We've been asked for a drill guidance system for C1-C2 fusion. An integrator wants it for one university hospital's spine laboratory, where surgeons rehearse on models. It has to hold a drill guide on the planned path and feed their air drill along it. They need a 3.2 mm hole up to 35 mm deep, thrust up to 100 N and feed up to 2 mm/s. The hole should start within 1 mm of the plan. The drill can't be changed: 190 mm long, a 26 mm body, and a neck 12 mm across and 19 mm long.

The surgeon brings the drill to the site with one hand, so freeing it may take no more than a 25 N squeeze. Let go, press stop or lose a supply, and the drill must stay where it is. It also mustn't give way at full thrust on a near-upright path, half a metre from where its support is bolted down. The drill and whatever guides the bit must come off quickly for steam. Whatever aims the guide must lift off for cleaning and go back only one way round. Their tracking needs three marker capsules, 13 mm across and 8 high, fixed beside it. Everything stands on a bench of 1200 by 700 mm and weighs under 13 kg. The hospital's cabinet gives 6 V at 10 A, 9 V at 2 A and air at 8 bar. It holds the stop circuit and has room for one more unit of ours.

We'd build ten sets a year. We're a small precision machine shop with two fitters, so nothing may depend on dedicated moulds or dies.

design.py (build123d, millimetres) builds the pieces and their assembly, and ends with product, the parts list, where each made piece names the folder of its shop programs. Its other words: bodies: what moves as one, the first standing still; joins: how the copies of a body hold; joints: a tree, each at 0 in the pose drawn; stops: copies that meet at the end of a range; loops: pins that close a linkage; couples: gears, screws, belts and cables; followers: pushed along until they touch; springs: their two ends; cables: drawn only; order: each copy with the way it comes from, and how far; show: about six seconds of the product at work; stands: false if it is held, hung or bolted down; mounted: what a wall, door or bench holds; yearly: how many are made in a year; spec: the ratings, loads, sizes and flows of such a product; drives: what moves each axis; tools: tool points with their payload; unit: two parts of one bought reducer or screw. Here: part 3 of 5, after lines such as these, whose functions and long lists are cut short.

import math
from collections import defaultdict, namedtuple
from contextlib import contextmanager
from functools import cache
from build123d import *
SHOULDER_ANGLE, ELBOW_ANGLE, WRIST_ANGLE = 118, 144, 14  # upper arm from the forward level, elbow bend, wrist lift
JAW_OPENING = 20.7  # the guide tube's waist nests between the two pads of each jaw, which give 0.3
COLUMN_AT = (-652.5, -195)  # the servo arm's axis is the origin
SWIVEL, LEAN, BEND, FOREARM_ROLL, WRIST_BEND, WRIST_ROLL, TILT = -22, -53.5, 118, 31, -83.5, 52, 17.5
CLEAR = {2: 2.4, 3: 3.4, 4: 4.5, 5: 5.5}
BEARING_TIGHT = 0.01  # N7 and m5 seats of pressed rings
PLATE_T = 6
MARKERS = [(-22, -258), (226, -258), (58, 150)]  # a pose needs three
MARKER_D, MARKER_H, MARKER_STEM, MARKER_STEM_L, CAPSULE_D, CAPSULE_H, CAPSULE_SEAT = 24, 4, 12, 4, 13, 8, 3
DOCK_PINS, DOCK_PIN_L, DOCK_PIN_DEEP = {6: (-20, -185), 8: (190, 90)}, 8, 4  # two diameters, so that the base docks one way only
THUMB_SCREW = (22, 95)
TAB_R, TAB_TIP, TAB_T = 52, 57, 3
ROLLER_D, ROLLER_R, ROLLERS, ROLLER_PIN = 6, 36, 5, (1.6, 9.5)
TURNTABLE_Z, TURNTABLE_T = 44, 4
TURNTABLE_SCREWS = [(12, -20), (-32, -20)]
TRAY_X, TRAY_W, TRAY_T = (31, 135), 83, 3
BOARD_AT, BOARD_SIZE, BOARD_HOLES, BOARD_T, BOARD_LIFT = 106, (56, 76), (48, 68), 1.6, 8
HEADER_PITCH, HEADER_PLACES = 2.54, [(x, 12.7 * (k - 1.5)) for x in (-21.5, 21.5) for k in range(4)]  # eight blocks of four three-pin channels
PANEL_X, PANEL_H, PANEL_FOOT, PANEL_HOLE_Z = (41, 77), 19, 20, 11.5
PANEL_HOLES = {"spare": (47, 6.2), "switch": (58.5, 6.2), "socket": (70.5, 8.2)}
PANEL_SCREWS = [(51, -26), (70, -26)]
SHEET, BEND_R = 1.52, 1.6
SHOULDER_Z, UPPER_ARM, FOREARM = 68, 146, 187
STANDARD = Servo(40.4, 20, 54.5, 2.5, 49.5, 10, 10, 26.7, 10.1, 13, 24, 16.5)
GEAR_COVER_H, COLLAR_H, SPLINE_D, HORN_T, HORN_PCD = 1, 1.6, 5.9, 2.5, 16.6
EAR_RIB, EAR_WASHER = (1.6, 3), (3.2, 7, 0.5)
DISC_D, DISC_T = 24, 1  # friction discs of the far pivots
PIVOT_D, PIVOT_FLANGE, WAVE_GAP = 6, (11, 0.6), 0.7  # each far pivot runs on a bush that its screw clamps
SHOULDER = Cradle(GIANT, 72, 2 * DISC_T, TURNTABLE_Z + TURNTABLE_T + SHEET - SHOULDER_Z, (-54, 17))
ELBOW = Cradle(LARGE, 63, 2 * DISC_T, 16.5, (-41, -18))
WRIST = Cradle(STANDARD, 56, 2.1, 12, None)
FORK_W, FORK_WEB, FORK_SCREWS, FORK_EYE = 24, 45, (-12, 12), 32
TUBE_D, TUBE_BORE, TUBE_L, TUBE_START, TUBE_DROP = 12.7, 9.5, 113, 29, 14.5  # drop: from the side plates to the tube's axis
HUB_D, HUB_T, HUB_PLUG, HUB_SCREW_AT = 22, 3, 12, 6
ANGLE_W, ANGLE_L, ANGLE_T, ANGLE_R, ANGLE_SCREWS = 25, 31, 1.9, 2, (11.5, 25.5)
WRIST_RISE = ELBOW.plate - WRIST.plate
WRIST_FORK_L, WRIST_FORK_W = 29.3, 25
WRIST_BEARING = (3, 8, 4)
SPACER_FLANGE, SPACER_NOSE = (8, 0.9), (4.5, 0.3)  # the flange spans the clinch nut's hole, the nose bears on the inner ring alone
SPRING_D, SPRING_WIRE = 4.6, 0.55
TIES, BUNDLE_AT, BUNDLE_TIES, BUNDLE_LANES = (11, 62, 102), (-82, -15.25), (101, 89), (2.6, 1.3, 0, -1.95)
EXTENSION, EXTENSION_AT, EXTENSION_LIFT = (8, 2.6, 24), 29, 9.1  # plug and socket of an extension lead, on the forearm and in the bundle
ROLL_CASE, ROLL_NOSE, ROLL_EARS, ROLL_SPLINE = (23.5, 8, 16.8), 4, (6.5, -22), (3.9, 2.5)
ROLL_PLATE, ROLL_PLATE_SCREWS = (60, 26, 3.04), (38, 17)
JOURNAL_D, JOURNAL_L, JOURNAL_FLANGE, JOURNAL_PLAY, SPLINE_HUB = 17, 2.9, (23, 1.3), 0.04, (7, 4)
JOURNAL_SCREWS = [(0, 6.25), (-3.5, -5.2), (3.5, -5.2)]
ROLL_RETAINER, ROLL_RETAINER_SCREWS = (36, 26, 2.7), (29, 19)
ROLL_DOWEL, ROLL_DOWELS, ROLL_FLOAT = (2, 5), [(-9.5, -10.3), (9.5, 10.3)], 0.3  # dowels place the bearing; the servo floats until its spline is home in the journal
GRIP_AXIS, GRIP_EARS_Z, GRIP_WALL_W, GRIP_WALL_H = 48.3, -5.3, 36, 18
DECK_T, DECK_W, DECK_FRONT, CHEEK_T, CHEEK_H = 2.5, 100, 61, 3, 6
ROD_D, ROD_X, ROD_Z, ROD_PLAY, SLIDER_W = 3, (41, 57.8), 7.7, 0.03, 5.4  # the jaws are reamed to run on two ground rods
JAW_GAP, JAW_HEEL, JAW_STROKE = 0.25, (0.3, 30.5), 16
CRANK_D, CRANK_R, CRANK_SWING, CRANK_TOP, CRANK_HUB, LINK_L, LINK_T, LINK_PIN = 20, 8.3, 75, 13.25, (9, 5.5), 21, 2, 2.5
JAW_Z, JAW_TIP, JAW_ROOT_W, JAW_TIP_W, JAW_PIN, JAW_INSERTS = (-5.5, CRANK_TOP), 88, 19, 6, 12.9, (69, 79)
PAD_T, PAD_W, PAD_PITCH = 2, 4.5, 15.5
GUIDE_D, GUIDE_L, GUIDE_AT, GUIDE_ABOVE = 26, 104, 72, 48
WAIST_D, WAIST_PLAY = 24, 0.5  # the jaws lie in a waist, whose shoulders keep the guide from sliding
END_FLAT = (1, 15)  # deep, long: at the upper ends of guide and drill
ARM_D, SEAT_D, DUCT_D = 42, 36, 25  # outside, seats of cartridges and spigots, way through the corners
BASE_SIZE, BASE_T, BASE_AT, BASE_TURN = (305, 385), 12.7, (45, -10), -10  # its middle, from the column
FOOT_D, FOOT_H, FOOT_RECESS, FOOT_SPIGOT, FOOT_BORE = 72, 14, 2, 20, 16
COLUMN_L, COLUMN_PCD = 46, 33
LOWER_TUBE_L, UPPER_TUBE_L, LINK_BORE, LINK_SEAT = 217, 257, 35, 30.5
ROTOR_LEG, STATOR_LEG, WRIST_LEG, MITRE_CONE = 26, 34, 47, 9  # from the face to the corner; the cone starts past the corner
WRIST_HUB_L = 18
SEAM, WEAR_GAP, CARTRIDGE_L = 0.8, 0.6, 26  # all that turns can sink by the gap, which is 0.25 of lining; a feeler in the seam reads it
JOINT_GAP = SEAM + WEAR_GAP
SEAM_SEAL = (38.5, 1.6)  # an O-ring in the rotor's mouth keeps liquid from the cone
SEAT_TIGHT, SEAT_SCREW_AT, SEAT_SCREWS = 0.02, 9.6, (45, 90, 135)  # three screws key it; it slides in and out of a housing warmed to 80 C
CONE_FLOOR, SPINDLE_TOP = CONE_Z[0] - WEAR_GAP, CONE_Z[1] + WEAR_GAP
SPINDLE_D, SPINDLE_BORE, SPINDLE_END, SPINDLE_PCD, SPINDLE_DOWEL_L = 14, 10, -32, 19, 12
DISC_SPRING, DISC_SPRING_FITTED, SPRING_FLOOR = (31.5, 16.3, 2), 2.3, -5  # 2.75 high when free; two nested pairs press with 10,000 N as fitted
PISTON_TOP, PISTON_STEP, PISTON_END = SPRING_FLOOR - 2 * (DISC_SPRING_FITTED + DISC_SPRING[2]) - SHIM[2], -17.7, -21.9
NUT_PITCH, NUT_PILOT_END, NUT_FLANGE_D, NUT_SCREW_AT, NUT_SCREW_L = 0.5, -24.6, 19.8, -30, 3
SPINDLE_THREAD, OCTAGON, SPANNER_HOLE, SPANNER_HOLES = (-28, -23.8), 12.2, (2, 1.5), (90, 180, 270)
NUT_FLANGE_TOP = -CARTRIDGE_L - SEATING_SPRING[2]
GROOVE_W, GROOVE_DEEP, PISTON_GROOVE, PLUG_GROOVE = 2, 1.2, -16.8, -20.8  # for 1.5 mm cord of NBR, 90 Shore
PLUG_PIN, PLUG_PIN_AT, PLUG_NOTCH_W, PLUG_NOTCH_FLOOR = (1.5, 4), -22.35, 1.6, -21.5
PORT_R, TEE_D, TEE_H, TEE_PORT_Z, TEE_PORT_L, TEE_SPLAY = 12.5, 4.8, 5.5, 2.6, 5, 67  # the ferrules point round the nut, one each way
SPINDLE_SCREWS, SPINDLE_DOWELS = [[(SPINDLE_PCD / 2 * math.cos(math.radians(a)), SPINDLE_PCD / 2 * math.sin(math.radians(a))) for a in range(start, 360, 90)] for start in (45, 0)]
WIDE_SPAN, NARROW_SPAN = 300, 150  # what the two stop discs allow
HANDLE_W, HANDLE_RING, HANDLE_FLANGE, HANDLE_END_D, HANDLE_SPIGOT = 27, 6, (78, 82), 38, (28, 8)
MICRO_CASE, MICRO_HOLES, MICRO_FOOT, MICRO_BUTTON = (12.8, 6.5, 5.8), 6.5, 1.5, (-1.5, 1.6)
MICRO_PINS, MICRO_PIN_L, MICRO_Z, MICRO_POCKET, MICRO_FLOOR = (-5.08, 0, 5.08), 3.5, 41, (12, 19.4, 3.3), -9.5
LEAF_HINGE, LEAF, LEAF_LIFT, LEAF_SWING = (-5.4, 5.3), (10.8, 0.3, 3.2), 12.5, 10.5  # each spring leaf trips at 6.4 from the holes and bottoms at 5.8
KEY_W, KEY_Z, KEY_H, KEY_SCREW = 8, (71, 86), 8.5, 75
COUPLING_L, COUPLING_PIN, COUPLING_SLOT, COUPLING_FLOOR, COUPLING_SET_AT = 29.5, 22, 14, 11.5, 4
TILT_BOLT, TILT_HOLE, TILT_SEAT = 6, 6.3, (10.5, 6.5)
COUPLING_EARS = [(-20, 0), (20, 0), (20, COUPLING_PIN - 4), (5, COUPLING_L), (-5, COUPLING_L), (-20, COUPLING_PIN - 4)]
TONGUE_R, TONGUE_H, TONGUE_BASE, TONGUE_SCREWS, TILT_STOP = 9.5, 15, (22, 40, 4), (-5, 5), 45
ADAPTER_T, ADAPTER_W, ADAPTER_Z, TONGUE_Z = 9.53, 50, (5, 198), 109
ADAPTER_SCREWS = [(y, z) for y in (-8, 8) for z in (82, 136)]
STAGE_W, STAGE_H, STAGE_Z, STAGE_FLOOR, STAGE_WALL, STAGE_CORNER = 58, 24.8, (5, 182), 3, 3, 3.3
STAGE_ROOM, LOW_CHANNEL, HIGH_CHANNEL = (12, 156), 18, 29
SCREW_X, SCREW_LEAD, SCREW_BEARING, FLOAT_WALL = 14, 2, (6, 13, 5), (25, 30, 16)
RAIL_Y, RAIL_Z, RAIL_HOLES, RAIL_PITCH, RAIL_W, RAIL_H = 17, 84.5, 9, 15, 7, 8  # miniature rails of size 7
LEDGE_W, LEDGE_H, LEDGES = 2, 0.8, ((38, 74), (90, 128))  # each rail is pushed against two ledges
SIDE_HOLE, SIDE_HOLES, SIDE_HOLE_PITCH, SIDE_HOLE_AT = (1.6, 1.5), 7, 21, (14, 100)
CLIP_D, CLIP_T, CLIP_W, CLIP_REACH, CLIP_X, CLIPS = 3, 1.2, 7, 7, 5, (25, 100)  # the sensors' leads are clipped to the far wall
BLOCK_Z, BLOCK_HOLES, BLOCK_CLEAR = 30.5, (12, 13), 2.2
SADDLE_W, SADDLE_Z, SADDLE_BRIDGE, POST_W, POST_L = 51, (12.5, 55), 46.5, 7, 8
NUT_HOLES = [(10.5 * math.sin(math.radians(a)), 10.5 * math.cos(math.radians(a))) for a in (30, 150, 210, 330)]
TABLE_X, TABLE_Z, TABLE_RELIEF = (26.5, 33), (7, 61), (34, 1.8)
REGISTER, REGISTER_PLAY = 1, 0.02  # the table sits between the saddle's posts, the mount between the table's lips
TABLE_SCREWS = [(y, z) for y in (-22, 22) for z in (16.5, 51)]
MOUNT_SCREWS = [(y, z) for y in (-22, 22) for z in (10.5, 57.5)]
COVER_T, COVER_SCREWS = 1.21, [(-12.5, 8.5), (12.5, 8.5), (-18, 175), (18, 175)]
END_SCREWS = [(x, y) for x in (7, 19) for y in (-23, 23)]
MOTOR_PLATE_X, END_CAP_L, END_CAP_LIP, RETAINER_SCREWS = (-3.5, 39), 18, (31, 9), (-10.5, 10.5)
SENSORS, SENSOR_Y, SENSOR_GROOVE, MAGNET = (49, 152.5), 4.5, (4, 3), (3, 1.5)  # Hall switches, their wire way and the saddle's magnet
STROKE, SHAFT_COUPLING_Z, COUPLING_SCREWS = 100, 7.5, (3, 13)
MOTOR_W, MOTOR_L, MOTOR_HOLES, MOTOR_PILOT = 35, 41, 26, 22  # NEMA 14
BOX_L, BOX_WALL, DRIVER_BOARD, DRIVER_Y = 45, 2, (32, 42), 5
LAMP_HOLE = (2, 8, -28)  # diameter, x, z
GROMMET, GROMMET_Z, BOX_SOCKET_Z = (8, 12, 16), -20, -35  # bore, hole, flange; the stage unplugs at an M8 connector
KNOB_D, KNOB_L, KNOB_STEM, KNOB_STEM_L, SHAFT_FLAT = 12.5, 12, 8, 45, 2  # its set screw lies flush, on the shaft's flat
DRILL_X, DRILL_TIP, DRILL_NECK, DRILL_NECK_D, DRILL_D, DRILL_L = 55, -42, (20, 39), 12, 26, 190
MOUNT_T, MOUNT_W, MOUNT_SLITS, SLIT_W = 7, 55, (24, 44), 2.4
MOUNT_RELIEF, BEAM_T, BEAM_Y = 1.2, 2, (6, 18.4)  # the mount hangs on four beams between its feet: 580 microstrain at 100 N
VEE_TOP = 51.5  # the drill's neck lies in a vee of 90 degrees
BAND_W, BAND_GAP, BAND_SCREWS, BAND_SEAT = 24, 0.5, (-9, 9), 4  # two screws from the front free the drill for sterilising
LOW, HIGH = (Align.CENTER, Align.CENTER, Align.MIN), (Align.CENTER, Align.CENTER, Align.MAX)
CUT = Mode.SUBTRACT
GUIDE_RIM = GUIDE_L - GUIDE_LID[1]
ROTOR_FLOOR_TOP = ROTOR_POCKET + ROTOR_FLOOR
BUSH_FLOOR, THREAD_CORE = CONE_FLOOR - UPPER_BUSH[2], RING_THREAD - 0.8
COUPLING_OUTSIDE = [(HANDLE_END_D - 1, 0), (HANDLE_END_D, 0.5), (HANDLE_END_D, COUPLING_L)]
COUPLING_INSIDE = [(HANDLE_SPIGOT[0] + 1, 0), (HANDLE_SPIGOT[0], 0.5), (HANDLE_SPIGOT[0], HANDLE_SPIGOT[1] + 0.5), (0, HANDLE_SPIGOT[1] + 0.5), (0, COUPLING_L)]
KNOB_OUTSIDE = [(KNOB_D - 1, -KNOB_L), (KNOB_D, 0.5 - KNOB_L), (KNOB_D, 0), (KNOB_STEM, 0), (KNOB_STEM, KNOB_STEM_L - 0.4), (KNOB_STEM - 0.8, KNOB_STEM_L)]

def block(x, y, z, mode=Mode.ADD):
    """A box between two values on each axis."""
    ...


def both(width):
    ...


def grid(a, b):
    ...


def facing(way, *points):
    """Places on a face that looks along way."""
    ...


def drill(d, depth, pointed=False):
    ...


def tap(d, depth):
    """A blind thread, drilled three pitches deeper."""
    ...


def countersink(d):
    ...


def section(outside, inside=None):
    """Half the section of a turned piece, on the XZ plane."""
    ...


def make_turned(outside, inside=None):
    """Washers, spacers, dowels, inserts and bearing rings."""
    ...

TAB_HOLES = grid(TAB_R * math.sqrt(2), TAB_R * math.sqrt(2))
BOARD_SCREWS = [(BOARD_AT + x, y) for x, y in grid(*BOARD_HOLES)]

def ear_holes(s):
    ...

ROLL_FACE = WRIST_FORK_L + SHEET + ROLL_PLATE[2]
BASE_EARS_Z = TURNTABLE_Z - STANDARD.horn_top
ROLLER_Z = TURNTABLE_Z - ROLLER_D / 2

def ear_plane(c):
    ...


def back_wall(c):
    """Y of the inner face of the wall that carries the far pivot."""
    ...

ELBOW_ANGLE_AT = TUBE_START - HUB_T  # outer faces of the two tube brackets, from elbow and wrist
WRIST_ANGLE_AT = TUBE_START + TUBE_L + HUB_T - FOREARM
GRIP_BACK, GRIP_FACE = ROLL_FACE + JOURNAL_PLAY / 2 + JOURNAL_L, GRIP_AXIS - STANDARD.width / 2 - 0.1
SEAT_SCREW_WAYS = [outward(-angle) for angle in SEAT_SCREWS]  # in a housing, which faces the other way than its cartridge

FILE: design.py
def make_release_switch():
    """It lies on z = 0 with the origin between its holes; the button points to +y."""
    long, high, thick = MICRO_CASE
    with BuildPart() as case:
        block(both(long), (-MICRO_FOOT, high - MICRO_FOOT), (0, thick))
        chamfer(case.edges().filter_by(Axis.Z), 0.4)
        with Locations(*[(x, 0, thick) for x in both(MICRO_HOLES)]):
            drill(2.1, thick)
        with facing((0, 1, 0), (MICRO_BUTTON[0], high - MICRO_FOOT, thick / 2)):
            drill(MICRO_BUTTON[1] + 0.9, 2.8)
        with Locations((*LEAF_HINGE, thick / 2)):
            Cylinder(0.65, LEAF[2] + 0.2, mode=CUT)
        with Locations(*[(x, -MICRO_FOOT - MICRO_PIN_L / 2, thick / 2) for x in MICRO_PINS]):
            Box(0.5, MICRO_PIN_L, 1.2)
    return case.part


def make_release_switch_leaf():
    """The leaf with its rolled hinge, and the button that follows it."""
    middle = MICRO_CASE[2] / 2
    with BuildPart() as leaf:
        with Locations(Location((*LEAF_HINGE, middle), (0, 0, LEAF_LIFT))):
            Cylinder(0.6, LEAF[2])
            Box(*LEAF, align=(Align.MIN, Align.CENTER, Align.CENTER))
        with facing((0, 1, 0), (MICRO_BUTTON[0], LEAF_HINGE[1] + 0.8, middle)):
            Cylinder(MICRO_BUTTON[1] / 2, 2, align=HIGH)
    return leaf.part


def make_coupling_key():
    with BuildPart() as key:
        block(both(KEY_W - 0.1), KEY_Z, (0, KEY_H))
        chamfer(key.edges().group_by(Axis.Z)[-1], 0.5)
        with Locations((0, KEY_SCREW, KEY_H)):
            drill(CLEAR[3], KEY_H)
            drill(6, 3.5)
    return key.part

def make_coupling():
    r = HANDLE_END_D / 2
    with BuildPart() as coupling:
        revolve(section(COUPLING_OUTSIDE, COUPLING_INSIDE), Axis.Z)
        block(both(ARM_D), both(COUPLING_SLOT), (COUPLING_FLOOR, COUPLING_L), CUT)
        with BuildSketch(Plane.XZ):  # the ears are bevelled, so that the stage can tilt
            Polygon(*COUPLING_EARS, align=None)
        extrude(amount=r + 1, both=True, mode=Mode.INTERSECT)
        with BuildSketch(Plane.YZ.offset(-HANDLE_W / 2)):
            RectangleRounded(KEY_W, 2 * (KEY_Z[1] - HANDLE_FLANGE[1] + 2.6), 2.5)
        extrude(amount=-r, mode=CUT)
        with facing((0, -1, 0), (0, -r, COUPLING_PIN)):
            drill(TILT_BOLT, 2 * r)
            drill(TILT_HOLE, r)
            drill(*TILT_SEAT)
        for way in ((1, 0, 0), (0, 1, 0)):
            with facing(way, Vector(way) * r + (0, 0, COUPLING_SET_AT)):
                drill(4, 6)
    return coupling.part


def make_tongue():
    wide, long, thick = TONGUE_BASE
    with BuildPart() as tongue:
        with BuildSketch(Plane.YZ.offset(TONGUE_H)):
            RectangleRounded(wide, long, 6)
        extrude(amount=-thick)
        with BuildSketch(Plane.XZ):
            Circle(TONGUE_R)
            Rectangle(TONGUE_H - thick, 2 * TONGUE_R, align=(Align.MIN, Align.CENTER))
            Circle(TILT_HOLE / 2, mode=CUT)
        extrude(amount=COUPLING_SLOT / 2 - 0.02, both=True)
        with facing((1, 0, 0), *[(TONGUE_H, 0, z) for z in TONGUE_SCREWS]):
            tap(5, 9)
    return tongue.part


# ======== Stage
def on_front(x, places):
    """Places (y, z) on a face that looks toward the drill."""
    return facing((1, 0, 0), *[(x, y, z) for y, z in places])


def make_stage_adapter():
    wide, deep = SENSOR_GROOVE
    with BuildPart() as adapter:
        block((-ADAPTER_T, 0), both(ADAPTER_W), ADAPTER_Z)
        with on_front(0, ADAPTER_SCREWS):
            drill(4, ADAPTER_T)
        with on_front(0, [(0, TONGUE_Z + z) for z in TONGUE_SCREWS]):
            drill(CLEAR[5], ADAPTER_T)
            drill(9, 5.5)
        with BuildSketch(Plane.YZ):  # the limit sensors' wires run here to the far edge
            for z in SENSORS:
                with Locations((SENSOR_Y + ADAPTER_W / 2, z - 6)):
                    SlotCenterToCenter(ADAPTER_W, wide)
        extrude(amount=-deep, mode=CUT)
    return adapter.part


RAIL_SCREWS = [RAIL_Z + (k - (RAIL_HOLES - 1) / 2) * RAIL_PITCH for k in range(RAIL_HOLES)]
LEDGE_Y = RAIL_Y - RAIL_W / 2
SIDE_HOLE_PLACES = [(SIDE_HOLE_AT[0], -STAGE_W / 2, SIDE_HOLE_AT[1] + (k - (SIDE_HOLES - 1) / 2) * SIDE_HOLE_PITCH) for k in range(SIDE_HOLES)]
CLIP_SCREWS = [(CLIP_X + CLIP_REACH, STAGE_W / 2, z) for z in CLIPS]


def make_stage_body():
    low, high = STAGE_Z
    with BuildPart() as body:
        block((0, STAGE_H), both(STAGE_W), STAGE_Z)
        with BuildSketch(Plane.YZ.offset(STAGE_FLOOR)):
            with Locations((0, sum(STAGE_ROOM) / 2)):
                RectangleRounded(STAGE_W - 2 * STAGE_WALL, STAGE_ROOM[1] - STAGE_ROOM[0], STAGE_CORNER)
            with Locations((0, low)):
                Rectangle(LOW_CHANNEL, 20)
            with Locations((0, high)):
                Rectangle(HIGH_CHANNEL, 60)
        extrude(amount=STAGE_H, mode=CUT)
        block((STAGE_FLOOR, SCREW_X + 8.5), both(FLOAT_WALL[2]), FLOAT_WALL[:2])
        for side in (-1, 1):
            for z in LEDGES:
                block((STAGE_FLOOR, STAGE_FLOOR + LEDGE_H), (side * LEDGE_Y, side * (LEDGE_Y - LEDGE_W)), z)
        with facing((0, -1, 0), *SIDE_HOLE_PLACES):
            drill(*SIDE_HOLE)
        with facing((0, 1, 0), *CLIP_SCREWS):
            drill(3, STAGE_WALL)
        with Locations((SCREW_X, 0, FLOAT_WALL[1])):
            drill(SCREW_BEARING[1] - BEARING_TIGHT, SCREW_BEARING[2])
        with on_front(STAGE_FLOOR, [(y, z) for y in (-RAIL_Y, RAIL_Y) for z in RAIL_SCREWS]):
            drill(2, STAGE_FLOOR)
        with on_front(STAGE_FLOOR, ADAPTER_SCREWS):
            drill(CLEAR[4], STAGE_FLOOR)
            countersink(4)
        with on_front(STAGE_FLOOR, [(SENSOR_Y, z - 6) for z in SENSORS]):
            drill(CLEAR[3], STAGE_FLOOR)
        with on_front(STAGE_H, COVER_SCREWS):
            tap(3, 5)
        with Locations(*[(x, y, high) for x, y in END_SCREWS]):
            tap(3, 7)
        with facing((0, 0, -1), *[(x, y, low) for x, y in END_SCREWS]):
            drill(3, STAGE_ROOM[0] - low + 0.6)
    return body.part


MOTOR_SCREWS = [(SCREW_X + x, y) for x, y in grid(MOTOR_HOLES, MOTOR_HOLES)]


def make_motor_plate():
    with BuildPart() as plate:
        block(MOTOR_PLATE_X, both(STAGE_W), (0, STAGE_Z[0]))
        fillet(plate.edges().filter_by(Axis.Z), 1)
        with Locations((SCREW_X, 0)):
            Hole(MOTOR_PILOT / 2 + 0.05)
        with Locations(*END_SCREWS, *MOTOR_SCREWS):
            Hole(CLEAR[3] / 2)
        with Locations(*[(x, y, STAGE_Z[0]) for x, y in MOTOR_SCREWS]):
            countersink(3)
    return plate.part


STAGE_TOP = STAGE_Z[1] + END_CAP_L
THRUST_TOP = STAGE_Z[1] + 2 * SCREW_BEARING[2]


def make_end_cap():
    with BuildPart() as cap:
        block((0, STAGE_H + COVER_T), both(STAGE_W), (STAGE_Z[1], STAGE_TOP))
        block((0, END_CAP_LIP[0]), both(STAGE_W), (STAGE_TOP - END_CAP_LIP[1], STAGE_TOP))
        with facing((0, 0, -1), (SCREW_X, 0, STAGE_Z[1])):
            drill(11, END_CAP_L)
            drill(SCREW_BEARING[1], THRUST_TOP - STAGE_Z[1])
        with facing((0, 0, -1), *[(SCREW_X, y, STAGE_Z[1]) for y in RETAINER_SCREWS]):
            tap(3, 6)
        with Locations(*[(x, y, STAGE_TOP) for x, y in END_SCREWS]):
            drill(CLEAR[3], END_CAP_L)
            drill(6, 4)
    return cap.part


def make_bearing_retainer():
    with BuildPart() as retainer:
        with BuildSketch():
            RectangleRounded(17, HIGH_CHANNEL - 1, 3)
            Circle(5.5, mode=CUT)
            with Locations(*[(0, y) for y in RETAINER_SCREWS]):
                Circle(CLEAR[3] / 2, mode=CUT)
        extrude(amount=SHEET)
    return retainer.part


def make_stage_cover():
    with BuildPart() as cover:
        with BuildSketch():
            with Locations((0, sum(STAGE_Z) / 2)):
                Rectangle(STAGE_W, STAGE_Z[1] - STAGE_Z[0])
            with Locations(*[(y, sum(STAGE_ROOM) / 2) for y in both(SADDLE_W - POST_W)]):
                RectangleRounded(POST_W + 1, STAGE_ROOM[1] - STAGE_ROOM[0] + 1, 1, mode=CUT)
            with Locations(*COVER_SCREWS):
                Circle(CLEAR[3] / 2, mode=CUT)
        extrude(amount=COVER_T)
    return cover.part


BLOCK_TOP, SADDLE_UNDER, POST_TOP = STAGE_FLOOR + RAIL_H, SCREW_X - 8.7, TABLE_X[0] + REGISTER
MAGNET_AT = (SADDLE_UNDER, SENSOR_Y, (SADDLE_BRIDGE + SADDLE_Z[1]) / 2)
BLOCK_SCREWS = [(side + y, BLOCK_Z + z) for side in (-RAIL_Y, RAIL_Y) for y, z in grid(*BLOCK_HOLES)]


def make_saddle():
    low, high = SADDLE_Z
    with BuildPart() as saddle:
        block((BLOCK_TOP, BLOCK_TOP + 3), both(SADDLE_W), SADDLE_Z)
        block((BLOCK_TOP, SCREW_X + 9.5), both(SADDLE_W), (SADDLE_BRIDGE, high))
        block((SADDLE_UNDER, BLOCK_TOP), both(24.6), (SADDLE_BRIDGE, high))
        for side in (-1, 1):
            for z in ((low, low + POST_L), (SADDLE_BRIDGE, high)):
                block((BLOCK_TOP, POST_TOP), (side * SADDLE_W / 2, side * (SADDLE_W / 2 - POST_W)), z)
        with BuildSketch(Plane.YZ), Locations((0, sum(SADDLE_Z) / 2)):
            RectangleRounded(SADDLE_W, high - low, 3)
        extrude(amount=POST_TOP, mode=Mode.INTERSECT)
        with BuildSketch(Plane.YZ), Locations((0, SADDLE_BRIDGE)):  # it straddles the coupling and the bearing wall
            RectangleRounded(FLOAT_WALL[2] + 1, 50, 3.3, align=(Align.CENTER, Align.MAX))
        extrude(amount=POST_TOP, mode=CUT)
        with Locations((SCREW_X, 0, high)):
            drill(14, high - SADDLE_BRIDGE + 4)
            with Locations(*NUT_HOLES):
                drill(3, high - SADDLE_BRIDGE)
        with on_front(BLOCK_TOP + 3, BLOCK_SCREWS):
            drill(BLOCK_CLEAR, 3)
        with on_front(POST_TOP, TABLE_SCREWS):
            tap(3, 7)
        with facing((-1, 0, 0), MAGNET_AT):
            drill(MAGNET[0] + 0.1, MAGNET[1])
    return saddle.part


TABLE_RIBS = SADDLE_W - 2 * POST_W - REGISTER_PLAY  # across the two ribs under the table


def make_stage_table():
    under, top = TABLE_X
    with BuildPart() as table:
        block((POST_TOP, top + REGISTER), both(STAGE_W), TABLE_Z)
        block((under, POST_TOP), both(TABLE_RIBS), TABLE_Z)
        block((under, under + TABLE_RELIEF[1]), both(TABLE_RELIEF[0]), TABLE_Z, CUT)
        block((top, top + REGISTER), both(MOUNT_W + REGISTER_PLAY), TABLE_Z, CUT)
        with on_front(top, TABLE_SCREWS):
            drill(CLEAR[3], 7)
            drill(6, 3.3)
        with on_front(top, MOUNT_SCREWS):
            drill(3, 7)
    return table.part


MOUNT_TOP = TABLE_X[1] + MOUNT_T
BAND_Z = sum(DRILL_NECK) / 2
VEE_DEEP = VEE_TOP - DRILL_X + DRILL_NECK_D / math.sqrt(2)
MOUNT_FEET = (TABLE_Z[0], MOUNT_SLITS[0] - SLIT_W / 2), (MOUNT_SLITS[1] + SLIT_W / 2, TABLE_Z[1])
# Each slit, as (y, z), runs in from the edge, round a foot and along a beam
SLIT_PATHS = [[(side * MOUNT_W / 2, z), (side * (BEAM_Y[1] - SLIT_W / 2), z), (side * (BEAM_Y[1] - SLIT_W / 2), end), (side * (BEAM_Y[0] + SLIT_W / 2), end)]
              for side in (-1, 1) for z, end in zip(MOUNT_SLITS, (TABLE_Z[0] + BEAM_T + SLIT_W / 2, TABLE_Z[1] - BEAM_T - SLIT_W / 2))]


def make_drill_mount():
    back = TABLE_X[1]
    with BuildPart() as mount:
        block((back + MOUNT_RELIEF, MOUNT_TOP), both(MOUNT_W), TABLE_Z)
        for side in (-1, 1):
            for z in MOUNT_FEET:
                block((back, MOUNT_TOP), (side * BEAM_Y[1], side * MOUNT_W / 2), z)
        block((MOUNT_TOP, VEE_TOP), both(DRILL_NECK_D - 0.2), DRILL_NECK)
        with BuildSketch(Plane.XY.offset(DRILL_NECK[0])):
            Polygon((VEE_TOP - VEE_DEEP, 0), (VEE_TOP, -VEE_DEEP), (VEE_TOP, VEE_DEEP), align=None)
        extrude(amount=DRILL_NECK[1] - DRILL_NECK[0], mode=CUT)
        with BuildSketch(Plane.YZ.offset(MOUNT_TOP)):
            for path in SLIT_PATHS:
                for a, b in zip(path, path[1:]):
                    SlotCenterPoint((Vector(a) + Vector(b)) / 2, b, SLIT_W)
        extrude(amount=-MOUNT_T, mode=CUT)
        with on_front(MOUNT_TOP, MOUNT_SCREWS):
            drill(CLEAR[3], MOUNT_T)
        with on_front(MOUNT_TOP, [(y, BAND_Z) for y in BAND_SCREWS]):
            drill(3, MOUNT_T)
    return mount.part


def make_drill_band():
    """A cap that two screws draw down on the drill's neck; the drill's axis is the origin."""
    foot = MOUNT_TOP + BAND_GAP - DRILL_X
    with BuildPart() as band:
        with BuildSketch():
            Circle(BAND_W / 2)
            Rectangle(-foot, BAND_W, align=(Align.MAX, Align.CENTER))
            Circle(DRILL_NECK_D / 2, mode=CUT)
            Rectangle(-foot, DRILL_NECK_D, align=(Align.MAX, Align.CENTER), mode=CUT)
        extrude(amount=(DRILL_NECK[1] - DRILL_NECK[0]) / 2 - 0.05, both=True)
        with on_front(BAND_W / 2, [(y, 0) for y in BAND_SCREWS]):
            drill(6, BAND_W / 2 - BAND_SEAT)
            drill(CLEAR[3], BAND_W / 2 - foot)
    return band.part


def rail_section(play):
    w, n, h = RAIL_W / 2 + play, 2.9 + play, 4.8
    with BuildSketch() as outline:
        Polygon((0, -w), (0.45 * h, -w), (0.6 * h, -n), (0.8 * h, -w), (h + play, -w), (h + play, w), (0.8 * h, w), (0.6 * h, n), (0.45 * h, w), (0, w), align=None)
    return outline.sketch


def make_rail():
    with BuildPart() as rail:
        extrude(rail_section(0), amount=70, both=True)
        with on_front(4.8, [(0, z - RAIL_Z) for z in RAIL_SCREWS]):
            drill(CLEAR[2], 4.8)
            drill(4.2, 2.3)
    return rail.part


def make_rail_block():
    with BuildPart() as carriage:
        block((1.5, RAIL_H), both(17), both(21.8))
        block((1.5, RAIL_H - 0.3), both(16.5), both(30.8))
        extrude(rail_section(0.05), amount=16, both=True, mode=CUT)
        with on_front(RAIL_H, grid(*BLOCK_HOLES)):
            drill(2, 2.5)
    return carriage.part


def make_ball_screw():
    return make_turned(((5, 16), (5, FLOAT_WALL[0] - 1), (6, FLOAT_WALL[0] - 0.5), (6, FLOAT_WALL[1] + 1), (8, FLOAT_WALL[1] + 1), (8, STAGE_Z[1]), (6, STAGE_Z[1]), (6, THRUST_TOP + 5.5), (5, THRUST_TOP + 6)))


def make_ball_nut():
    with BuildPart() as nut:
        Cylinder(13.5, 4, align=LOW)
        Box(18, 27, 4, align=LOW, mode=Mode.INTERSECT)
        Cylinder(6.98, 12, align=HIGH)
        Hole(4)
        with Locations(*NUT_HOLES):
            Hole(CLEAR[3] / 2)
    return nut.part


def make_shaft_coupling():
    with BuildPart() as coupling:
        Cylinder(7, 16, align=LOW)
        Hole(2.5)
        for k, z in enumerate((5.5, 7, 8.5, 10)):
            block((-3, 8) if k % 2 else (-8, 3), both(16), (z, z + 0.5), CUT)
        with facing((1, 0, 0), *[(7, 0, z) for z in COUPLING_SCREWS]):
            drill(3, 5)
    return coupling.part


def motor_outline(corner):
    with BuildSketch() as outline:
        Rectangle(MOTOR_W, MOTOR_W)
        chamfer(outline.vertices(), corner)
    return outline.sketch


def make_motor_caps(rear):
    """An end cap with four M3 holes; its outer face is z = 0."""
    with BuildPart() as cap:
        extrude(motor_outline(3), amount=-(10 if rear else 9))
        if not rear:
            Cylinder(MOTOR_PILOT / 2, 2, align=LOW)
        Hole(2.55)
        with Locations(*grid(MOTOR_HOLES, MOTOR_HOLES)):
            drill(3, 4.5)
    return cap.part


def make_motor_stator():
    with BuildPart() as stator:
        extrude(motor_outline(6), amount=19 - MOTOR_L)
        Hole(10)
    return stator.part


def make_motor_rotor():
    with BuildPart() as rotor:
        revolve(section([(5, -MOTOR_L - 12), (5, -30), (19.6, -30), (19.6, -10), (5, -10), (5, 14)]), Axis.Z)
        block((SHAFT_FLAT, 3), both(5), (-MOTOR_L - 12, -MOTOR_L - 2), CUT)
    return rotor.part


def make_driver_box():
    """It hangs from the motor's rear face, z = 0."""
    inner, floor = MOTOR_W - 2 * BOX_WALL, -DRIVER_BOARD[1] - 0.2
    with BuildPart() as box:
        extrude(motor_outline(2), amount=-BOX_L)
        with BuildSketch():
            Rectangle(inner, inner)
            with Locations(*grid(MOTOR_HOLES + 3, MOTOR_HOLES + 3)):
                RectangleRounded(11, 11, 4, mode=CUT)
            with Locations((0, DRIVER_Y + BOARD_T / 2)):  # card guides
                Rectangle(DRIVER_BOARD[0] + 0.4, BOARD_T + 0.3)
        extrude(amount=floor, mode=CUT)
        Hole(KNOB_STEM / 2 + 0.3)
        with facing((0, 0, -1), *[(x, y, -BOX_L) for x, y in grid(MOTOR_HOLES, MOTOR_HOLES)]):
            drill(CLEAR[3], BOX_L)
            drill(6, 3.5)
        with facing((0, -1, 0), (-6, -MOTOR_W / 2, -5), (6, -MOTOR_W / 2, -5)):  # the motor's leads loop out and in here
            drill(5.5, BOX_WALL + 1)
        with facing((0, -1, 0), (LAMP_HOLE[1], -MOTOR_W / 2, LAMP_HOLE[2])):
            drill(LAMP_HOLE[0], BOX_WALL)
        with facing((1, 0, 0), (MOTOR_W / 2, 0, -7)):  # a key reaches the knob's set screw
            drill(4, BOX_WALL)
        for d, z in ((GROMMET[1], GROMMET_Z), (8.2, BOX_SOCKET_Z)):  # the sensors' leads and the arm's cable come in here
            with facing((0, 1, 0), (0, MOTOR_W / 2, z)):
                drill(d, BOX_WALL)
    return box.part


def make_driver_board():
    with BuildPart() as board:
        Box(*DRIVER_BOARD, BOARD_T, align=LOW)
    return board.part


KNOB_SET = KNOB_STEM_L - 5


def make_feed_knob():
    with BuildPart() as knob:
        revolve(section(KNOB_OUTSIDE), Axis.Z)
        with Locations((0, 0, KNOB_STEM_L)):
            drill(5, 12)
        with facing((1, 0, 0), (KNOB_STEM / 2, 0, KNOB_SET)):
            drill(2, KNOB_STEM / 2)
    return knob.part


def make_drill_body():
    top = DRILL_TIP + DRILL_L
    with BuildPart() as body:
        revolve(section([(10, DRILL_NECK[0] - 6), (10, DRILL_NECK[0]), (DRILL_NECK_D, DRILL_NECK[0]), (DRILL_NECK_D, DRILL_NECK[1]), (DRILL_D - 1, DRILL_NECK[1]), (DRILL_D, DRILL_NECK[1] + 0.5), (DRILL_D, top - 1.5), (DRILL_D - 3, top)]), Axis.Z)
        block((DRILL_D / 2 - END_FLAT[0], DRILL_D), both(DRILL_D), (top - END_FLAT[1], top), CUT)
        with facing((0, 1, 0), (0, DRILL_D / 2 - 2, top - 8)):  # air inlet
            Cylinder(4, 7, align=LOW)
    return body.part


def make_drill_nose():
    with BuildPart() as nose:
        with BuildSketch(Plane.XY.offset(DRILL_NECK[0])):
            RegularPolygon(7, 6, major_radius=False)
        extrude(amount=-40)
        chamfer(nose.edges().group_by(Axis.Z)[0], 1.5)
        with facing((0, 0, -1), (0, 0, DRILL_NECK[0] - 40)):
            drill(5.1, 40)
        with Locations((0, 0, DRILL_NECK[0])):
            drill(10, 6.5)
    return nose.part


def make_drill_chuck():
    t = DRILL_TIP
    return make_turned(((6.5, t), (6.5, t + 14), (4.5, t + 14.5), (4.5, t + 19), (11.5, t + 19), (11.5, t + 21.8), (5, t + 21.8), (5, t + 56)), ((3.2, t), (3.2, t + 12), (0, t + 12), (0, t + 56)))


def make_chip(x, y, z):
    """A small potted sensor that is glued on its -x face."""
    with BuildPart() as chip:
        block((0, x), both(y), both(z))
    return chip.part


# ======== Placing: every copy is put on its body, in the order of assembly
PLACES, BODIES, JOINS, STEPS = defaultdict(list), defaultdict(list, bench=[]), [], [[]]
JOINTS, STOPS, LOOPS = [], [], []
WORLD, FLIP = Location(), Rot(180, 0, 0)
X, Y, Z, BACK_X, BACK_Y, BACK_Z = (1, 0, 0), (0, 1, 0), (0, 0, 1), (-1, 0, 0), (0, -1, 0), (0, 0, -1)


def point(frame, x=0, y=0, z=0):
    return [round(v, 4) for v in (frame * Pos(x, y, z)).position]


def heading(frame, way):
    return [round(v, 6) for v in (frame * Pos(*way)).position - frame.position]


def at(frame, origin, z=Z, x=None):
    return frame * Plane(origin, x_dir=x, z_dir=z).location


def lay(name, body, place):
    PLACES[name].append(place)
    BODIES[body].append(f"{name}-{len(PLACES[name])}")
    return BODIES[body][-1]


def step(copies, frame, come, travel, **more):
    STEPS[-1].append({"put": copies, "from": heading(frame, come), "travel": travel, **more})


def put(name, body, *places, come=Z, travel=25, **more):
    """One step: the copies come in along a direction of the first one's own frame."""
    copies = [lay(name, body, place) for place in places]
    step(copies, places[0], come, travel, **more)
    return copies if len(copies) > 1 else copies[0]


def put_unit(*parts, come=Z, travel=25):
    """The parts (name, body, place) of one bought unit."""
    copies = [lay(*part) for part in parts]
    step(copies, parts[0][2], come, travel)
    return copies


def put_bearing(name, outer_body, inner_body, place, come=Z, travel=25):
    return put_unit((f"{name} outer ring", outer_body, place), (f"{name} inner ring", inner_body, place), come=come, travel=travel)


def join(how, base, copies):
    JOINS.extend([copy, base, how] for copy in (copies if isinstance(copies, list) else [copies]))


@contextmanager
def group(name, frame=WORLD, come=Z, travel=60):
    """What is put inside is built aside, then fitted as one."""
    STEPS.append([])
    yield
    steps = STEPS.pop()
    STEPS[-1].append({"group": name, "steps": steps})
    step([f"@{name}"], frame, come, travel)


def joint(name, on, moves, frame, axis, span=None, kind="hinge", **more):
    JOINTS.append({"name": name, "type": kind, "on": on, "moves": moves, "at": point(frame), "axis": heading(frame, axis), **more})
    if span:
        JOINTS[-1]["range"] = [round(v, 2) for v in span]


def stops(name, span, *between):
    STOPS.extend({"joint": name, "at": round(v, 2), "between": list(between)} for v in span)


# ---- Frames of the servo arm
DOCK = Pos(0, 0, 2 * PLATE_T)
WAIST = DOCK * Rot(0, 0, 180)
SHOULDER_MOUNT = WAIST * Pos(0, 0, SHOULDER_Z)
UPPER = SHOULDER_MOUNT * Rot(0, -SHOULDER_ANGLE, 0)
UPPER_END = UPPER * Pos(UPPER_ARM, 0, 0)
FORE = UPPER_END * Rot(0, ELBOW_ANGLE, 0)
WRIST_MOUNT = FORE * Pos(FOREARM, 0, WRIST_RISE)
HAND = WRIST_MOUNT * Rot(0, -WRIST_ANGLE, 0)
TUBE_Z = ELBOW.plate + SHEET - TUBE_DROP
JAW_Y = JAW_PIN + JAW_OPENING / 2
CRANK_ANGLE = math.degrees(math.acos((JAW_Y**2 + CRANK_R**2 - LINK_L**2) / (2 * JAW_Y * CRANK_R)))  # from the jaws' way

# ---- Docking plates
fiducial_base = put("Fiducial base", "bench", WORLD)
for name, place in zip(("Docking pin", "Large docking pin"), DOCK_PINS.values()):
    join("press", fiducial_base, put(name, "bench", Pos(*place, 1)))
join("press", fiducial_base, put("Insert M4", "bench", Pos(*THUMB_SCREW, PLATE_T)))
for x, y in MARKERS:
    cup = put("Marker cup", "bench", Pos(x, y, PLATE_T))
    join("press", fiducial_base, cup)
    join("press", cup, put("Marker capsule", "bench", Pos(x, y, PLATE_T + MARKER_H - CAPSULE_SEAT)))
removable_base = put("Removable base", "bench", Pos(0, 0, PLATE_T))
join("press", removable_base, put("Base insert", "bench", *[DOCK * Pos(x, y) for x, y in TAB_HOLES + BOARD_SCREWS]))
put("Thumb screw", "bench", DOCK * Pos(*THUMB_SCREW))
put("Site pad", "bench", WORLD)

# ---- Drum, tray and controller
with group("drum"):
    put("Drum", "bench", DOCK)
    base_servo = DOCK * Pos(0, 0, BASE_EARS_Z)
    WAIST_DRIVE = put_unit(("Base servo", "bench", base_servo), ("Base servo output", "turntable", base_servo), come=BACK_Z, travel=50)
    put("Ear tapping screw", "bench", *[base_servo * Pos(x, y) * FLIP for x, y in ear_holes(STANDARD)], travel=40)
for k in range(ROLLERS):
    put("Roller", "bench", at(DOCK * Rot(0, 0, k * 360 / ROLLERS), (ROLLER_R, 0, ROLLER_Z), X, Z), come=X)
TRAY = DOCK * Pos(0, 0, TAB_T)
TRAY_TOP = TRAY * Pos(0, 0, TRAY_T)
BOARD = TRAY_TOP * Pos(BOARD_AT, 0, BOARD_LIFT)
put("Tray spacer", "bench", *[DOCK * Pos(x, y) for x, y in BOARD_SCREWS])
tray = put("Tray", "bench", TRAY)
join("press", tray, put("Insert M3", "bench", *[TRAY_TOP * Pos(x, y) for x, y in PANEL_SCREWS]))
put("Tab screw", "bench", *[TRAY * Pos(x, y) for x, y in TAB_HOLES[:2]], travel=60)
put("Tray screw", "bench", *[TRAY_TOP * Pos(x, y) for x, y in TAB_HOLES[2:]], travel=60)
put("Board spacer", "bench", *[TRAY_TOP * Pos(x, y) for x, y in BOARD_SCREWS])
with group("controller"):
    controller = put("Controller board", "bench", BOARD)
    HEADERS = [BOARD * Pos(x, y, BOARD_T) for x, y in HEADER_PLACES]
    join("solder", controller, put("Servo header", "bench", *HEADERS))
put("Board screw", "bench", *[BOARD * Pos(x, y, BOARD_T) for x, y in grid(*BOARD_HOLES)])
put("Switch panel", "bench", TRAY_TOP)
put("Pan screw M3 x 5", "bench", *[TRAY_TOP * Pos(x, y, SHEET) for x, y in PANEL_SCREWS])
SWITCH, SOCKET = [at(TRAY_TOP, (PANEL_HOLES[k][0], SHEET - TRAY_W / 2, PANEL_HOLE_Z), BACK_Y, X) for k in ("switch", "socket")]
put("Toggle switch", "bench", SWITCH, come=BACK_Z)
put("Switch nut", "bench", SWITCH * Pos(0, 0, SHEET))
put("Power socket", "bench", SOCKET, come=BACK_Z, travel=12)
put("Socket nut", "bench", SOCKET * Pos(0, 0, SHEET))


# ---- Servo arm
def servo_place(frame, c):
    return at(frame, (0, ear_plane(c), 0), Y, X)


def mount_servo(name, c, bracket, frame, body, driven, driven_frame, ear_screw):
    join("press", bracket, put("Clinch nut", body, at(frame, (0, back_wall(c), 0), Y), travel=10))
    case = servo_place(frame, c)
    unit = put_unit((name, body, case), (f"{name} output", driven, servo_place(driven_frame, c)), come={SHOULDER: BACK_Y, ELBOW: Z, WRIST: Y}[c], travel=50)
    put("Ear washer", body, *[case * Pos(x, y, c.servo.ear_t) for x, y in ear_holes(c.servo)])
    put(ear_screw, body, *[case * Pos(x, y, c.servo.ear_t + EAR_WASHER[2]) for x, y in ear_holes(c.servo)])
    nuts = [lay("Nut M3", body, case * Pos(x, y, -SHEET) * FLIP) for x, y in ear_holes(c.servo)]
    STEPS[-1].append({"put": nuts, "path": [heading(frame, (0, -5, 0)), heading(frame, (0, 0, -math.copysign(40, c.plate)))]})
    return unit


def horn_screws(c, frame, body):
    put("Horn screw", body, *[at(frame, (0, c.fork / 2 + SHEET, z), Y) for z in both(HORN_PCD)])


def friction_pivot(c, frame, body):
    for k in range(2):
        put("Friction disc", body, at(frame, (0, k * DISC_T - c.fork / 2, 0), Y, X), come=X, travel=70)
    outside = at(frame, (0, -c.fork / 2 - SHEET, 0), BACK_Y)
    put("Wave washer", body, outside)
    put("Pivot bush", body, outside * Pos(0, 0, WAVE_GAP))
    put("Pan screw M3 x 8", body, outside * Pos(0, 0, WAVE_GAP + PIVOT_FLANGE[1]))


turntable = put("Turntable", "turntable", WAIST * Pos(0, 0, TURNTABLE_Z))
join("press", turntable, put("Insert M3", "turntable", *[WAIST * Pos(x, y, TURNTABLE_Z + TURNTABLE_T) for x, y in TURNTABLE_SCREWS]))
bracket = put("Shoulder bracket", "turntable", SHOULDER_MOUNT)
put("Turntable screw", "turntable", *[SHOULDER_MOUNT * Pos(x, 0, SHOULDER.plate) for x in both(HORN_PCD)])
put("Pan screw M3 x 5", "turntable", *[SHOULDER_MOUNT * Pos(x, y, SHOULDER.plate) for x, y in TURNTABLE_SCREWS])
SHOULDER_DRIVE = mount_servo("Shoulder servo", SHOULDER, bracket, SHOULDER_MOUNT, "turntable", "upper arm", UPPER, "Pan screw M3 x 10")

with group("upper arm", UPPER, X):
    put("Lower fork", "upper arm", UPPER)
    put("Upper fork", "upper arm", UPPER_END * Rot(0, 180, 0), come=BACK_X)
    put("Pan screw M3 x 8", "upper arm", *[at(UPPER, (UPPER_ARM / 2 - SHEET, y, 0), BACK_X) for y in FORK_SCREWS])
    put("Nut M3", "upper arm", *[at(UPPER, (UPPER_ARM / 2 + SHEET, y, 0), X) for y in FORK_SCREWS])
horn_screws(SHOULDER, UPPER, "upper arm")
friction_pivot(SHOULDER, SHOULDER_MOUNT, "turntable")


def tube_end(name, frame, bracket_name, bracket_frame, outward):
    """A hub on its angle, and that on a servo's bracket; the tube leaves along +x of the frame."""
    with group(name, frame, BACK_X):
        put("Tube bracket", "forearm", frame)
        put("Tube hub", "forearm", at(frame, (0, 0, 0), X, BACK_Z))
        put("Pan screw M2 x 4", "forearm", *[at(frame, (-ANGLE_T, 0, z), BACK_X) for z in both(HORN_PCD)])
        bracket = put(bracket_name, "forearm", bracket_frame, come=outward, travel=50)
        put("Pan screw M2 x 6", "forearm", *[at(frame, (-x, 0, TUBE_DROP - SHEET), BACK_Z) for x in ANGLE_SCREWS])
        put("Nut M2", "forearm", *[frame * Pos(-x, 0, TUBE_DROP + ANGLE_T) for x in ANGLE_SCREWS])
    return bracket


with group("forearm", UPPER, X):
    put("Forearm tube", "forearm", at(FORE, (TUBE_START, 0, TUBE_Z), X, BACK_Z))
    elbow_bracket = tube_end("elbow end", FORE * Pos(ELBOW_ANGLE_AT, 0, TUBE_Z), "Elbow bracket", FORE, BACK_X)
    wrist_bracket = tube_end("wrist end", FORE * Pos(FOREARM + WRIST_ANGLE_AT, 0, TUBE_Z) * Rot(0, 0, 180), "Wrist bracket", WRIST_MOUNT, X)
    put("Button screw M3 x 10", "forearm", *[at(FORE, (TUBE_START + x, 0, TUBE_Z - TUBE_D / 2), BACK_Z) for x in (HUB_SCREW_AT, TUBE_L - HUB_SCREW_AT)])
    ELBOW_DRIVE = mount_servo("Elbow servo", ELBOW, elbow_bracket, FORE, "forearm", "upper arm", UPPER_END, "Pan screw M3 x 8")
    WRIST_DRIVE = mount_servo("Wrist servo", WRIST, wrist_bracket, WRIST_MOUNT, "forearm", "wrist", HAND, "Pan screw M3 x 8")
horn_screws(ELBOW, UPPER_END, "upper arm")
friction_pivot(ELBOW, FORE, "forearm")

ROLL = at(HAND, (ROLL_FACE, 0, 0), X, Y)
JOURNAL = ROLL * Pos(0, 0, JOURNAL_PLAY / 2)
WRIST_PIVOT = at(HAND, (0, 0.9 - WRIST.fork / 2 - WRIST_BEARING[2], 0), Y, X)

with group("wrist", HAND, X):
    wrist_fork = put("Wrist fork", "wrist", HAND)
    join("press", wrist_fork, put_bearing("Wrist bearing", "wrist", "forearm", WRIST_PIVOT)[0])
    roll_plate = put("Roll plate", "wrist", at(HAND, (WRIST_FORK_L + SHEET, 0, 0), X, Y))
    put("Pan screw M2 x 4", "wrist", *[at(HAND, (WRIST_FORK_L, y, z), BACK_X) for y, z in grid(*ROLL_PLATE_SCREWS)])
    join("press", roll_plate, put("Roll dowel", "wrist", *[ROLL * Pos(x, y, -ROLL_DOWEL[1] / 2) for x, y in ROLL_DOWELS]))
    with group("roll journal", HAND, X, 25):
        journal = put("Roll journal", "gripper", JOURNAL)
        spline_hub = put("Spline hub", "gripper", JOURNAL)
        join("press", journal, spline_hub)
    put("Roll retainer", "wrist", ROLL)
    put("Sunk screw M2 x 5", "wrist", *[ROLL * Pos(x, y, ROLL_RETAINER[2]) for x, y in grid(*ROLL_RETAINER_SCREWS)])
    ROLL_DRIVE = put_unit(("Roll servo", "wrist", HAND), ("Roll servo spline", "gripper", ROLL), come=BACK_X)
    join("press", ROLL_DRIVE[1], spline_hub)  # the journal is the servo's pilot, and its screws come last; a push fit on splines
    put("Pan screw M2 x 5", "wrist", *[at(HAND, (WRIST_FORK_L - 1.2, y, 0), BACK_X) for y in ROLL_EARS])
horn_screws(WRIST, HAND, "wrist")
put("Pivot spacer", "forearm", WRIST_PIVOT * Pos(0, 0, WRIST_BEARING[2] + SPACER_NOSE[1]), come=Y)
put("Pan screw M3 x 8", "forearm", WRIST_PIVOT * FLIP)

# ---- Gripper
gripper = put("Gripper body", "gripper", HAND, come=X)
for y, z in JOURNAL_SCREWS:
    STEPS[-1].append({"put": [lay("Sunk screw M2 x 4", "gripper", at(HAND, (GRIP_FACE, y, z), X))], "path": [heading(HAND, (10, 0, 0)), heading(HAND, (0, 0, math.copysign(25, z)))]})
GRIP_SERVO = at(HAND, (GRIP_AXIS, 0, GRIP_EARS_Z), Z, Y)
CRANK = HAND * Pos(GRIP_AXIS, 0, CRANK_TOP) * Rot(0, 0, 90 - CRANK_ANGLE)
GRIP_DRIVE = put_unit(("Gripper servo", "gripper", GRIP_SERVO), ("Gripper servo spline", "crank", GRIP_SERVO), come=BACK_Z, travel=30)
put("Pan screw M3 x 8", "gripper", *[GRIP_SERVO * Pos(x, y) * FLIP for x, y in ear_holes(STANDARD)], travel=40)
join("press", GRIP_DRIVE[1], put("Gripper horn", "crank", CRANK))  # a push fit on splines
put("Sunk screw M2 x 5", "crank", CRANK)
JAWS = ((1, "near jaw", "near link"), (-1, "far jaw", "far link"))
for side, jaw_name, _ in JAWS:
    jaw_frame, aside = HAND * Pos(0, side * JAW_OPENING / 2, 0), (0, side, 0)
    with group(jaw_name, HAND):
        jaw = put(jaw_name.capitalize(), jaw_name, jaw_frame)
        join("press", jaw, put("Insert M2", jaw_name, *[at(jaw_frame, (x, side * (PAD_T + 4), sum(JAW_Z) / 2), aside) for x in JAW_INSERTS]))
        join("press", jaw, put("Insert M2", jaw_name, jaw_frame * Pos(GRIP_AXIS, side * JAW_PIN, CRANK_TOP)))
        join("glue", jaw, put("Jaw pad", jaw_name, *[at(jaw_frame, (GUIDE_AT + x, 0, sum(JAW_Z) / 2), aside, X) for x in both(PAD_PITCH)], come=BACK_Z))
join("press", gripper, put("Jaw rod", "gripper", *[at(HAND, (x, -DECK_W / 2, ROD_Z), Y) for x in ROD_X], travel=DECK_W + 5))
GUIDE = HAND * Pos(GUIDE_AT, 0, GUIDE_ABOVE - GUIDE_L)
with group("guide", GUIDE, X, 35):
    guide = put("Guide tube", "guide", GUIDE)
    put("Guide plug", "guide", GUIDE * Pos(0, 0, GUIDE_RIM))
    put("Drill bush", "guide", GUIDE, travel=GUIDE_L + 5)
STEPS[-1][-1]["aside"] = {copy: heading(HAND, (0, side * 4, 0)) for side, jaw_name, _ in JAWS for copy in BODIES[jaw_name]}  # the jaws are opened for it
for side, jaw_name, link_name in JAWS:
    crank_pin, jaw_pin = CRANK * Pos(side * CRANK_R, 0, 0), HAND * Pos(GRIP_AXIS, side * JAW_Y, CRANK_TOP)
    put("Jaw link", link_name, Plane(crank_pin.position, x_dir=jaw_pin.position - crank_pin.position, z_dir=heading(HAND, Z)).location)
    put("Link screw", "crank", crank_pin)
    put("Link screw", jaw_name, jaw_pin)
    joint(jaw_name, "gripper", jaw_name, jaw_pin, (0, side, 0), kind="slide", span=(-JAW_OPENING / 2 - 0.1, JAW_STROKE - JAW_OPENING / 2))
    joint(link_name, "crank", link_name, crank_pin, Z)
    LOOPS.append({"between": [link_name, jaw_name], "at": point(jaw_pin), "axis": heading(HAND, Z)})
GRIP_OPEN = round(91 - CRANK_SWING - CRANK_ANGLE)

# ---- Balance springs, ties and plugs
SPRING_HOLES = [frame * Pos(c.spring_hole[0], ear_plane(c) - SHEET / 2, c.spring_hole[1]) for frame, c in ((SHOULDER_MOUNT, SHOULDER), (FORE, ELBOW))]
SPRING_WAY = SPRING_HOLES[1].position - SPRING_HOLES[0].position
SPRING_INSET = CLEAR[2] / 2 - SPRING_WIRE - 0.1  # an eye's wire lies against the side of its hole
SPRING_L = SPRING_WAY.length - 2 * SPRING_INSET
SPRING = Plane(SPRING_HOLES[0].position, x_dir=SPRING_WAY.cross(Vector(Y)).cross(SPRING_WAY), z_dir=SPRING_WAY).location * Pos(0, 0, SPRING_INSET)
put("Balance springs", "turntable", SPRING, come=X)
for x in TIES:
    STEPS[-1].append({"put": [lay("Cable tie", "forearm", at(FORE, (TUBE_START + x, 0, TUBE_Z), X, Y))], "in_place": "tied"})
    join("tie", "Forearm tube-1", BODIES["forearm"][-1])
put("Extension connector", "forearm", at(FORE, (TUBE_START + EXTENSION_AT, 0, TUBE_Z + EXTENSION_LIFT), X, Y), come=Y, travel=10)
extension = put("Extension connector", "turntable", WAIST * Pos(BUNDLE_AT[0], BUNDLE_AT[1] + BUNDLE_LANES[-1], sum(BUNDLE_TIES) / 2), come=BACK_X, travel=10)
STEPS[-1].append({"put": [lay("Bundle tie", "turntable", WAIST * Pos(*BUNDLE_AT, z)) for z in BUNDLE_TIES], "in_place": "tied"})
join("tie", extension, STEPS[-1][-1]["put"])
PLUGS = [header * Pos(0, (k - 1.5) * HEADER_PITCH, 2.5) for header in HEADERS[2:4] for k in range(4)][2:]
for k, plug in enumerate(PLUGS):
    join("press", f"Servo header-{3 + (k > 1)}", put("Servo plug", "bench", plug))  # held by its sprung contacts

joint("waist", "bench", "turntable", WAIST * Pos(0, 0, TURNTABLE_Z), Z, (-90, 90))
joint("shoulder", "turntable", "upper arm", UPPER, BACK_Y, (-SHOULDER_ANGLE, 180 - SHOULDER_ANGLE))
joint("elbow", "upper arm", "forearm", FORE, Y, (-25 - ELBOW_ANGLE, 155 - ELBOW_ANGLE))
joint("wrist", "forearm", "wrist", HAND, BACK_Y, (-90 - WRIST_ANGLE, 90 - WRIST_ANGLE))
joint("roll", "wrist", "gripper", ROLL, Z, (-90, 90))
joint("grip", "gripper", "crank", CRANK, BACK_Z, (90 - CRANK_SWING - CRANK_ANGLE, 90 + CRANK_SWING - CRANK_ANGLE))
joint("guide", "gripper", "guide", HAND * Pos(GUIDE_AT, 0, 0), Z, both(2 * WAIST_PLAY), "slide", holds_by=["Jaw pad-1", guide])
stops("guide", both(2 * WAIST_PLAY), guide, "Near jaw-1")

# ---- Frames of the holding arm: each lies at a corner, its x along the tube or handle that meets it there
STAND = Pos(*COLUMN_AT) * Rot(0, 0, BASE_TURN)
COLUMN_TOP = BASE_T + FOOT_H - FOOT_RECESS + COLUMN_L
CORNER_TO_TUBE, CORNER_TO_CORNER = ROTOR_LEG + JOINT_GAP, STATOR_LEG + JOINT_GAP + ROTOR_LEG
CORNER_1 = Pos(*COLUMN_AT, COLUMN_TOP + CORNER_TO_TUBE) * Rot(0, 0, SWIVEL)
CORNER_2 = CORNER_1 * Rot(LEAN, 0, 0) * Pos(CORNER_TO_TUBE + LOWER_TUBE_L + ROTOR_LEG, 0, 0)
CORNER_3 = CORNER_2 * Pos(0, -CORNER_TO_CORNER, 0) * Rot(0, -BEND, 0)
CORNER_4 = CORNER_3 * Rot(FOREARM_ROLL, 0, 0) * Pos(CORNER_TO_TUBE + UPPER_TUBE_L + ROTOR_LEG, 0, 0)
CORNER_5 = CORNER_4 * Pos(0, -CORNER_TO_CORNER, 0) * Rot(0, -WRIST_BEND, 0)
HUB = CORNER_5 * Rot(WRIST_ROLL, 0, 0) * Pos(WRIST_LEG + JOINT_GAP, 0, 0) * Rot(0, 90, 0)
HANDLE = HUB * Pos(0, 0, WRIST_HUB_L)
COUPLING = HANDLE * Pos(0, 0, HANDLE_FLANGE[1])
TONGUE = COUPLING * Pos(0, 0, COUPLING_PIN) * Rot(0, -90 - TILT, 0)
STAGE = TONGUE * Pos(TONGUE_H + ADAPTER_T, 0, -TONGUE_Z)
Cartridge, CARTRIDGES, TUBES = namedtuple("Cartridge", "stator midway shaft fixed moving"), {}, {}


def half(corner, face, mate, leg):
    """The place of a corner's half whose face lies toward `face`."""
    return at(corner, Vector(face) * leg, -Vector(face), mate)


def cartridge(name, parent, child, housing, rotor_name, rotor, span, centre, turned_round=False, **more):
    fixed, moving = (child, parent) if turned_round else (parent, child)
    stator, shaft = housing * FLIP, rotor * Pos(0, 0, -JOINT_GAP)
    tab = (stator.inverse() * shaft * Pos(1, 0, 0)).position
    turn = math.degrees(math.atan2(tab.Y, tab.X))
    clock = 45 * round((180 - centre - turn) / 45)  # the stop disc goes on in one of eight places
    ends = [180 - (turn + clock) % 360 + v for v in both(span)]
    seat = put("Cone seat", fixed, stator)
    join("press", seat, put("Upper bush", fixed, stator * Pos(0, 0, BUSH_FLOOR)))
    with group(f"{name} spindle", shaft, travel=45):
        spindle = put("Spindle", moving, shaft)
        lining = put("Cone lining", moving, shaft, come=BACK_Z, travel=45)
        join("glue", spindle, lining)
        join("press", spindle, put("Spindle dowel", moving, *[shaft * Pos(x, y, JOINT_GAP + ROTOR_FLOOR_TOP - SPINDLE_DOWEL_L) for x, y in SPINDLE_DOWELS]))
    rims = stator * Pos(0, 0, SPRING_FLOOR - DISC_SPRING_FITTED - DISC_SPRING[2])
    for nested in (DISC_SPRING[2], 0):
        put("Disc spring", fixed, rims * Pos(0, 0, nested), come=BACK_Z, travel=30)
    for nested in (0, DISC_SPRING[2]):
        put("Disc spring", fixed, rims * FLIP * Pos(0, 0, nested), travel=30)
    put("Shim", fixed, stator * Pos(0, 0, PISTON_TOP), come=BACK_Z)
    with group(f"{name} piston", stator, BACK_Z, 25):
        put("Brake piston", fixed, stator)
        put("Piston ring", fixed, stator * Pos(0, 0, PISTON_GROOVE + GROOVE_W / 2))
    with group(f"{name} plug", stator, BACK_Z, 25):
        put("Cylinder plug", fixed, stator)
        for ring in ("Plug ring", "Neck ring"):
            put(ring, fixed, stator * Pos(0, 0, PLUG_GROOVE + GROOVE_W / 2))
    join("press", seat, put("Plug pin", fixed, at(stator, (0, SEAT_D / 2 - PLUG_PIN[1] - 0.1, PLUG_PIN_AT), Y), travel=10))
    put("Ring nut", fixed, stator, come=BACK_Z)  # it draws plug and piston in against the springs
    put("Oil elbow" if child == "handle" else "Oil tee", fixed, stator * Pos(-PORT_R, 0, -CARTRIDGE_L) * FLIP)
    put("Seating spring", fixed, stator * Pos(0, 0, NUT_FLANGE_TOP), come=BACK_Z)
    nut = shaft * Rot(0, 0, -45 * round(turn / 45))  # its set screw looks away from the tee
    put("Brake nut", moving, nut, come=BACK_Z)
    put("Set screw M2 x 3", moving, at(nut, (OCTAGON / 2 + NUT_SCREW_L, 0, NUT_SCREW_AT), X), travel=10)
    put("Seam ring", fixed, stator * Pos(0, 0, JOINT_GAP + SEAM_SEAL[1] - GROOVE_W / 2))
    disc = put("Wide stop disc" if span == WIDE_SPAN else "Narrow stop disc", moving, shaft * Pos(0, 0, SPINDLE_TOP) * Rot(0, 0, clock))
    piece = put(rotor_name, moving, rotor)
    put("Cap screw M3 x 12", moving, *[rotor * Pos(x, y, ROTOR_FLOOR_TOP) for x, y in SPINDLE_SCREWS], travel=45)
    join("press", piece, put("Cable bush", moving, rotor * Pos(0, 0, ROTOR_FLOOR_TOP), travel=45))
    joint(name, parent, child, stator, BACK_Z if turned_round else Z, ends, holds_by=[lining, seat], **more)
    stops(name, ends, disc, seat)
    CARTRIDGES[name] = Cartridge(stator, stator * Rot(0, 0, turn / 2), shaft, fixed, moving)
    return seat, piece


def house(housing, seat, body, frame):
    """A cartridge is shrunk into its housing and keyed by three screws."""
    join("press", housing, seat)
    for way in SEAT_SCREW_WAYS:
        put("Sunk screw M3 x 5", body, at(frame, way * ARM_D / 2 + (0, 0, SEAT_SCREW_AT), way), travel=12)
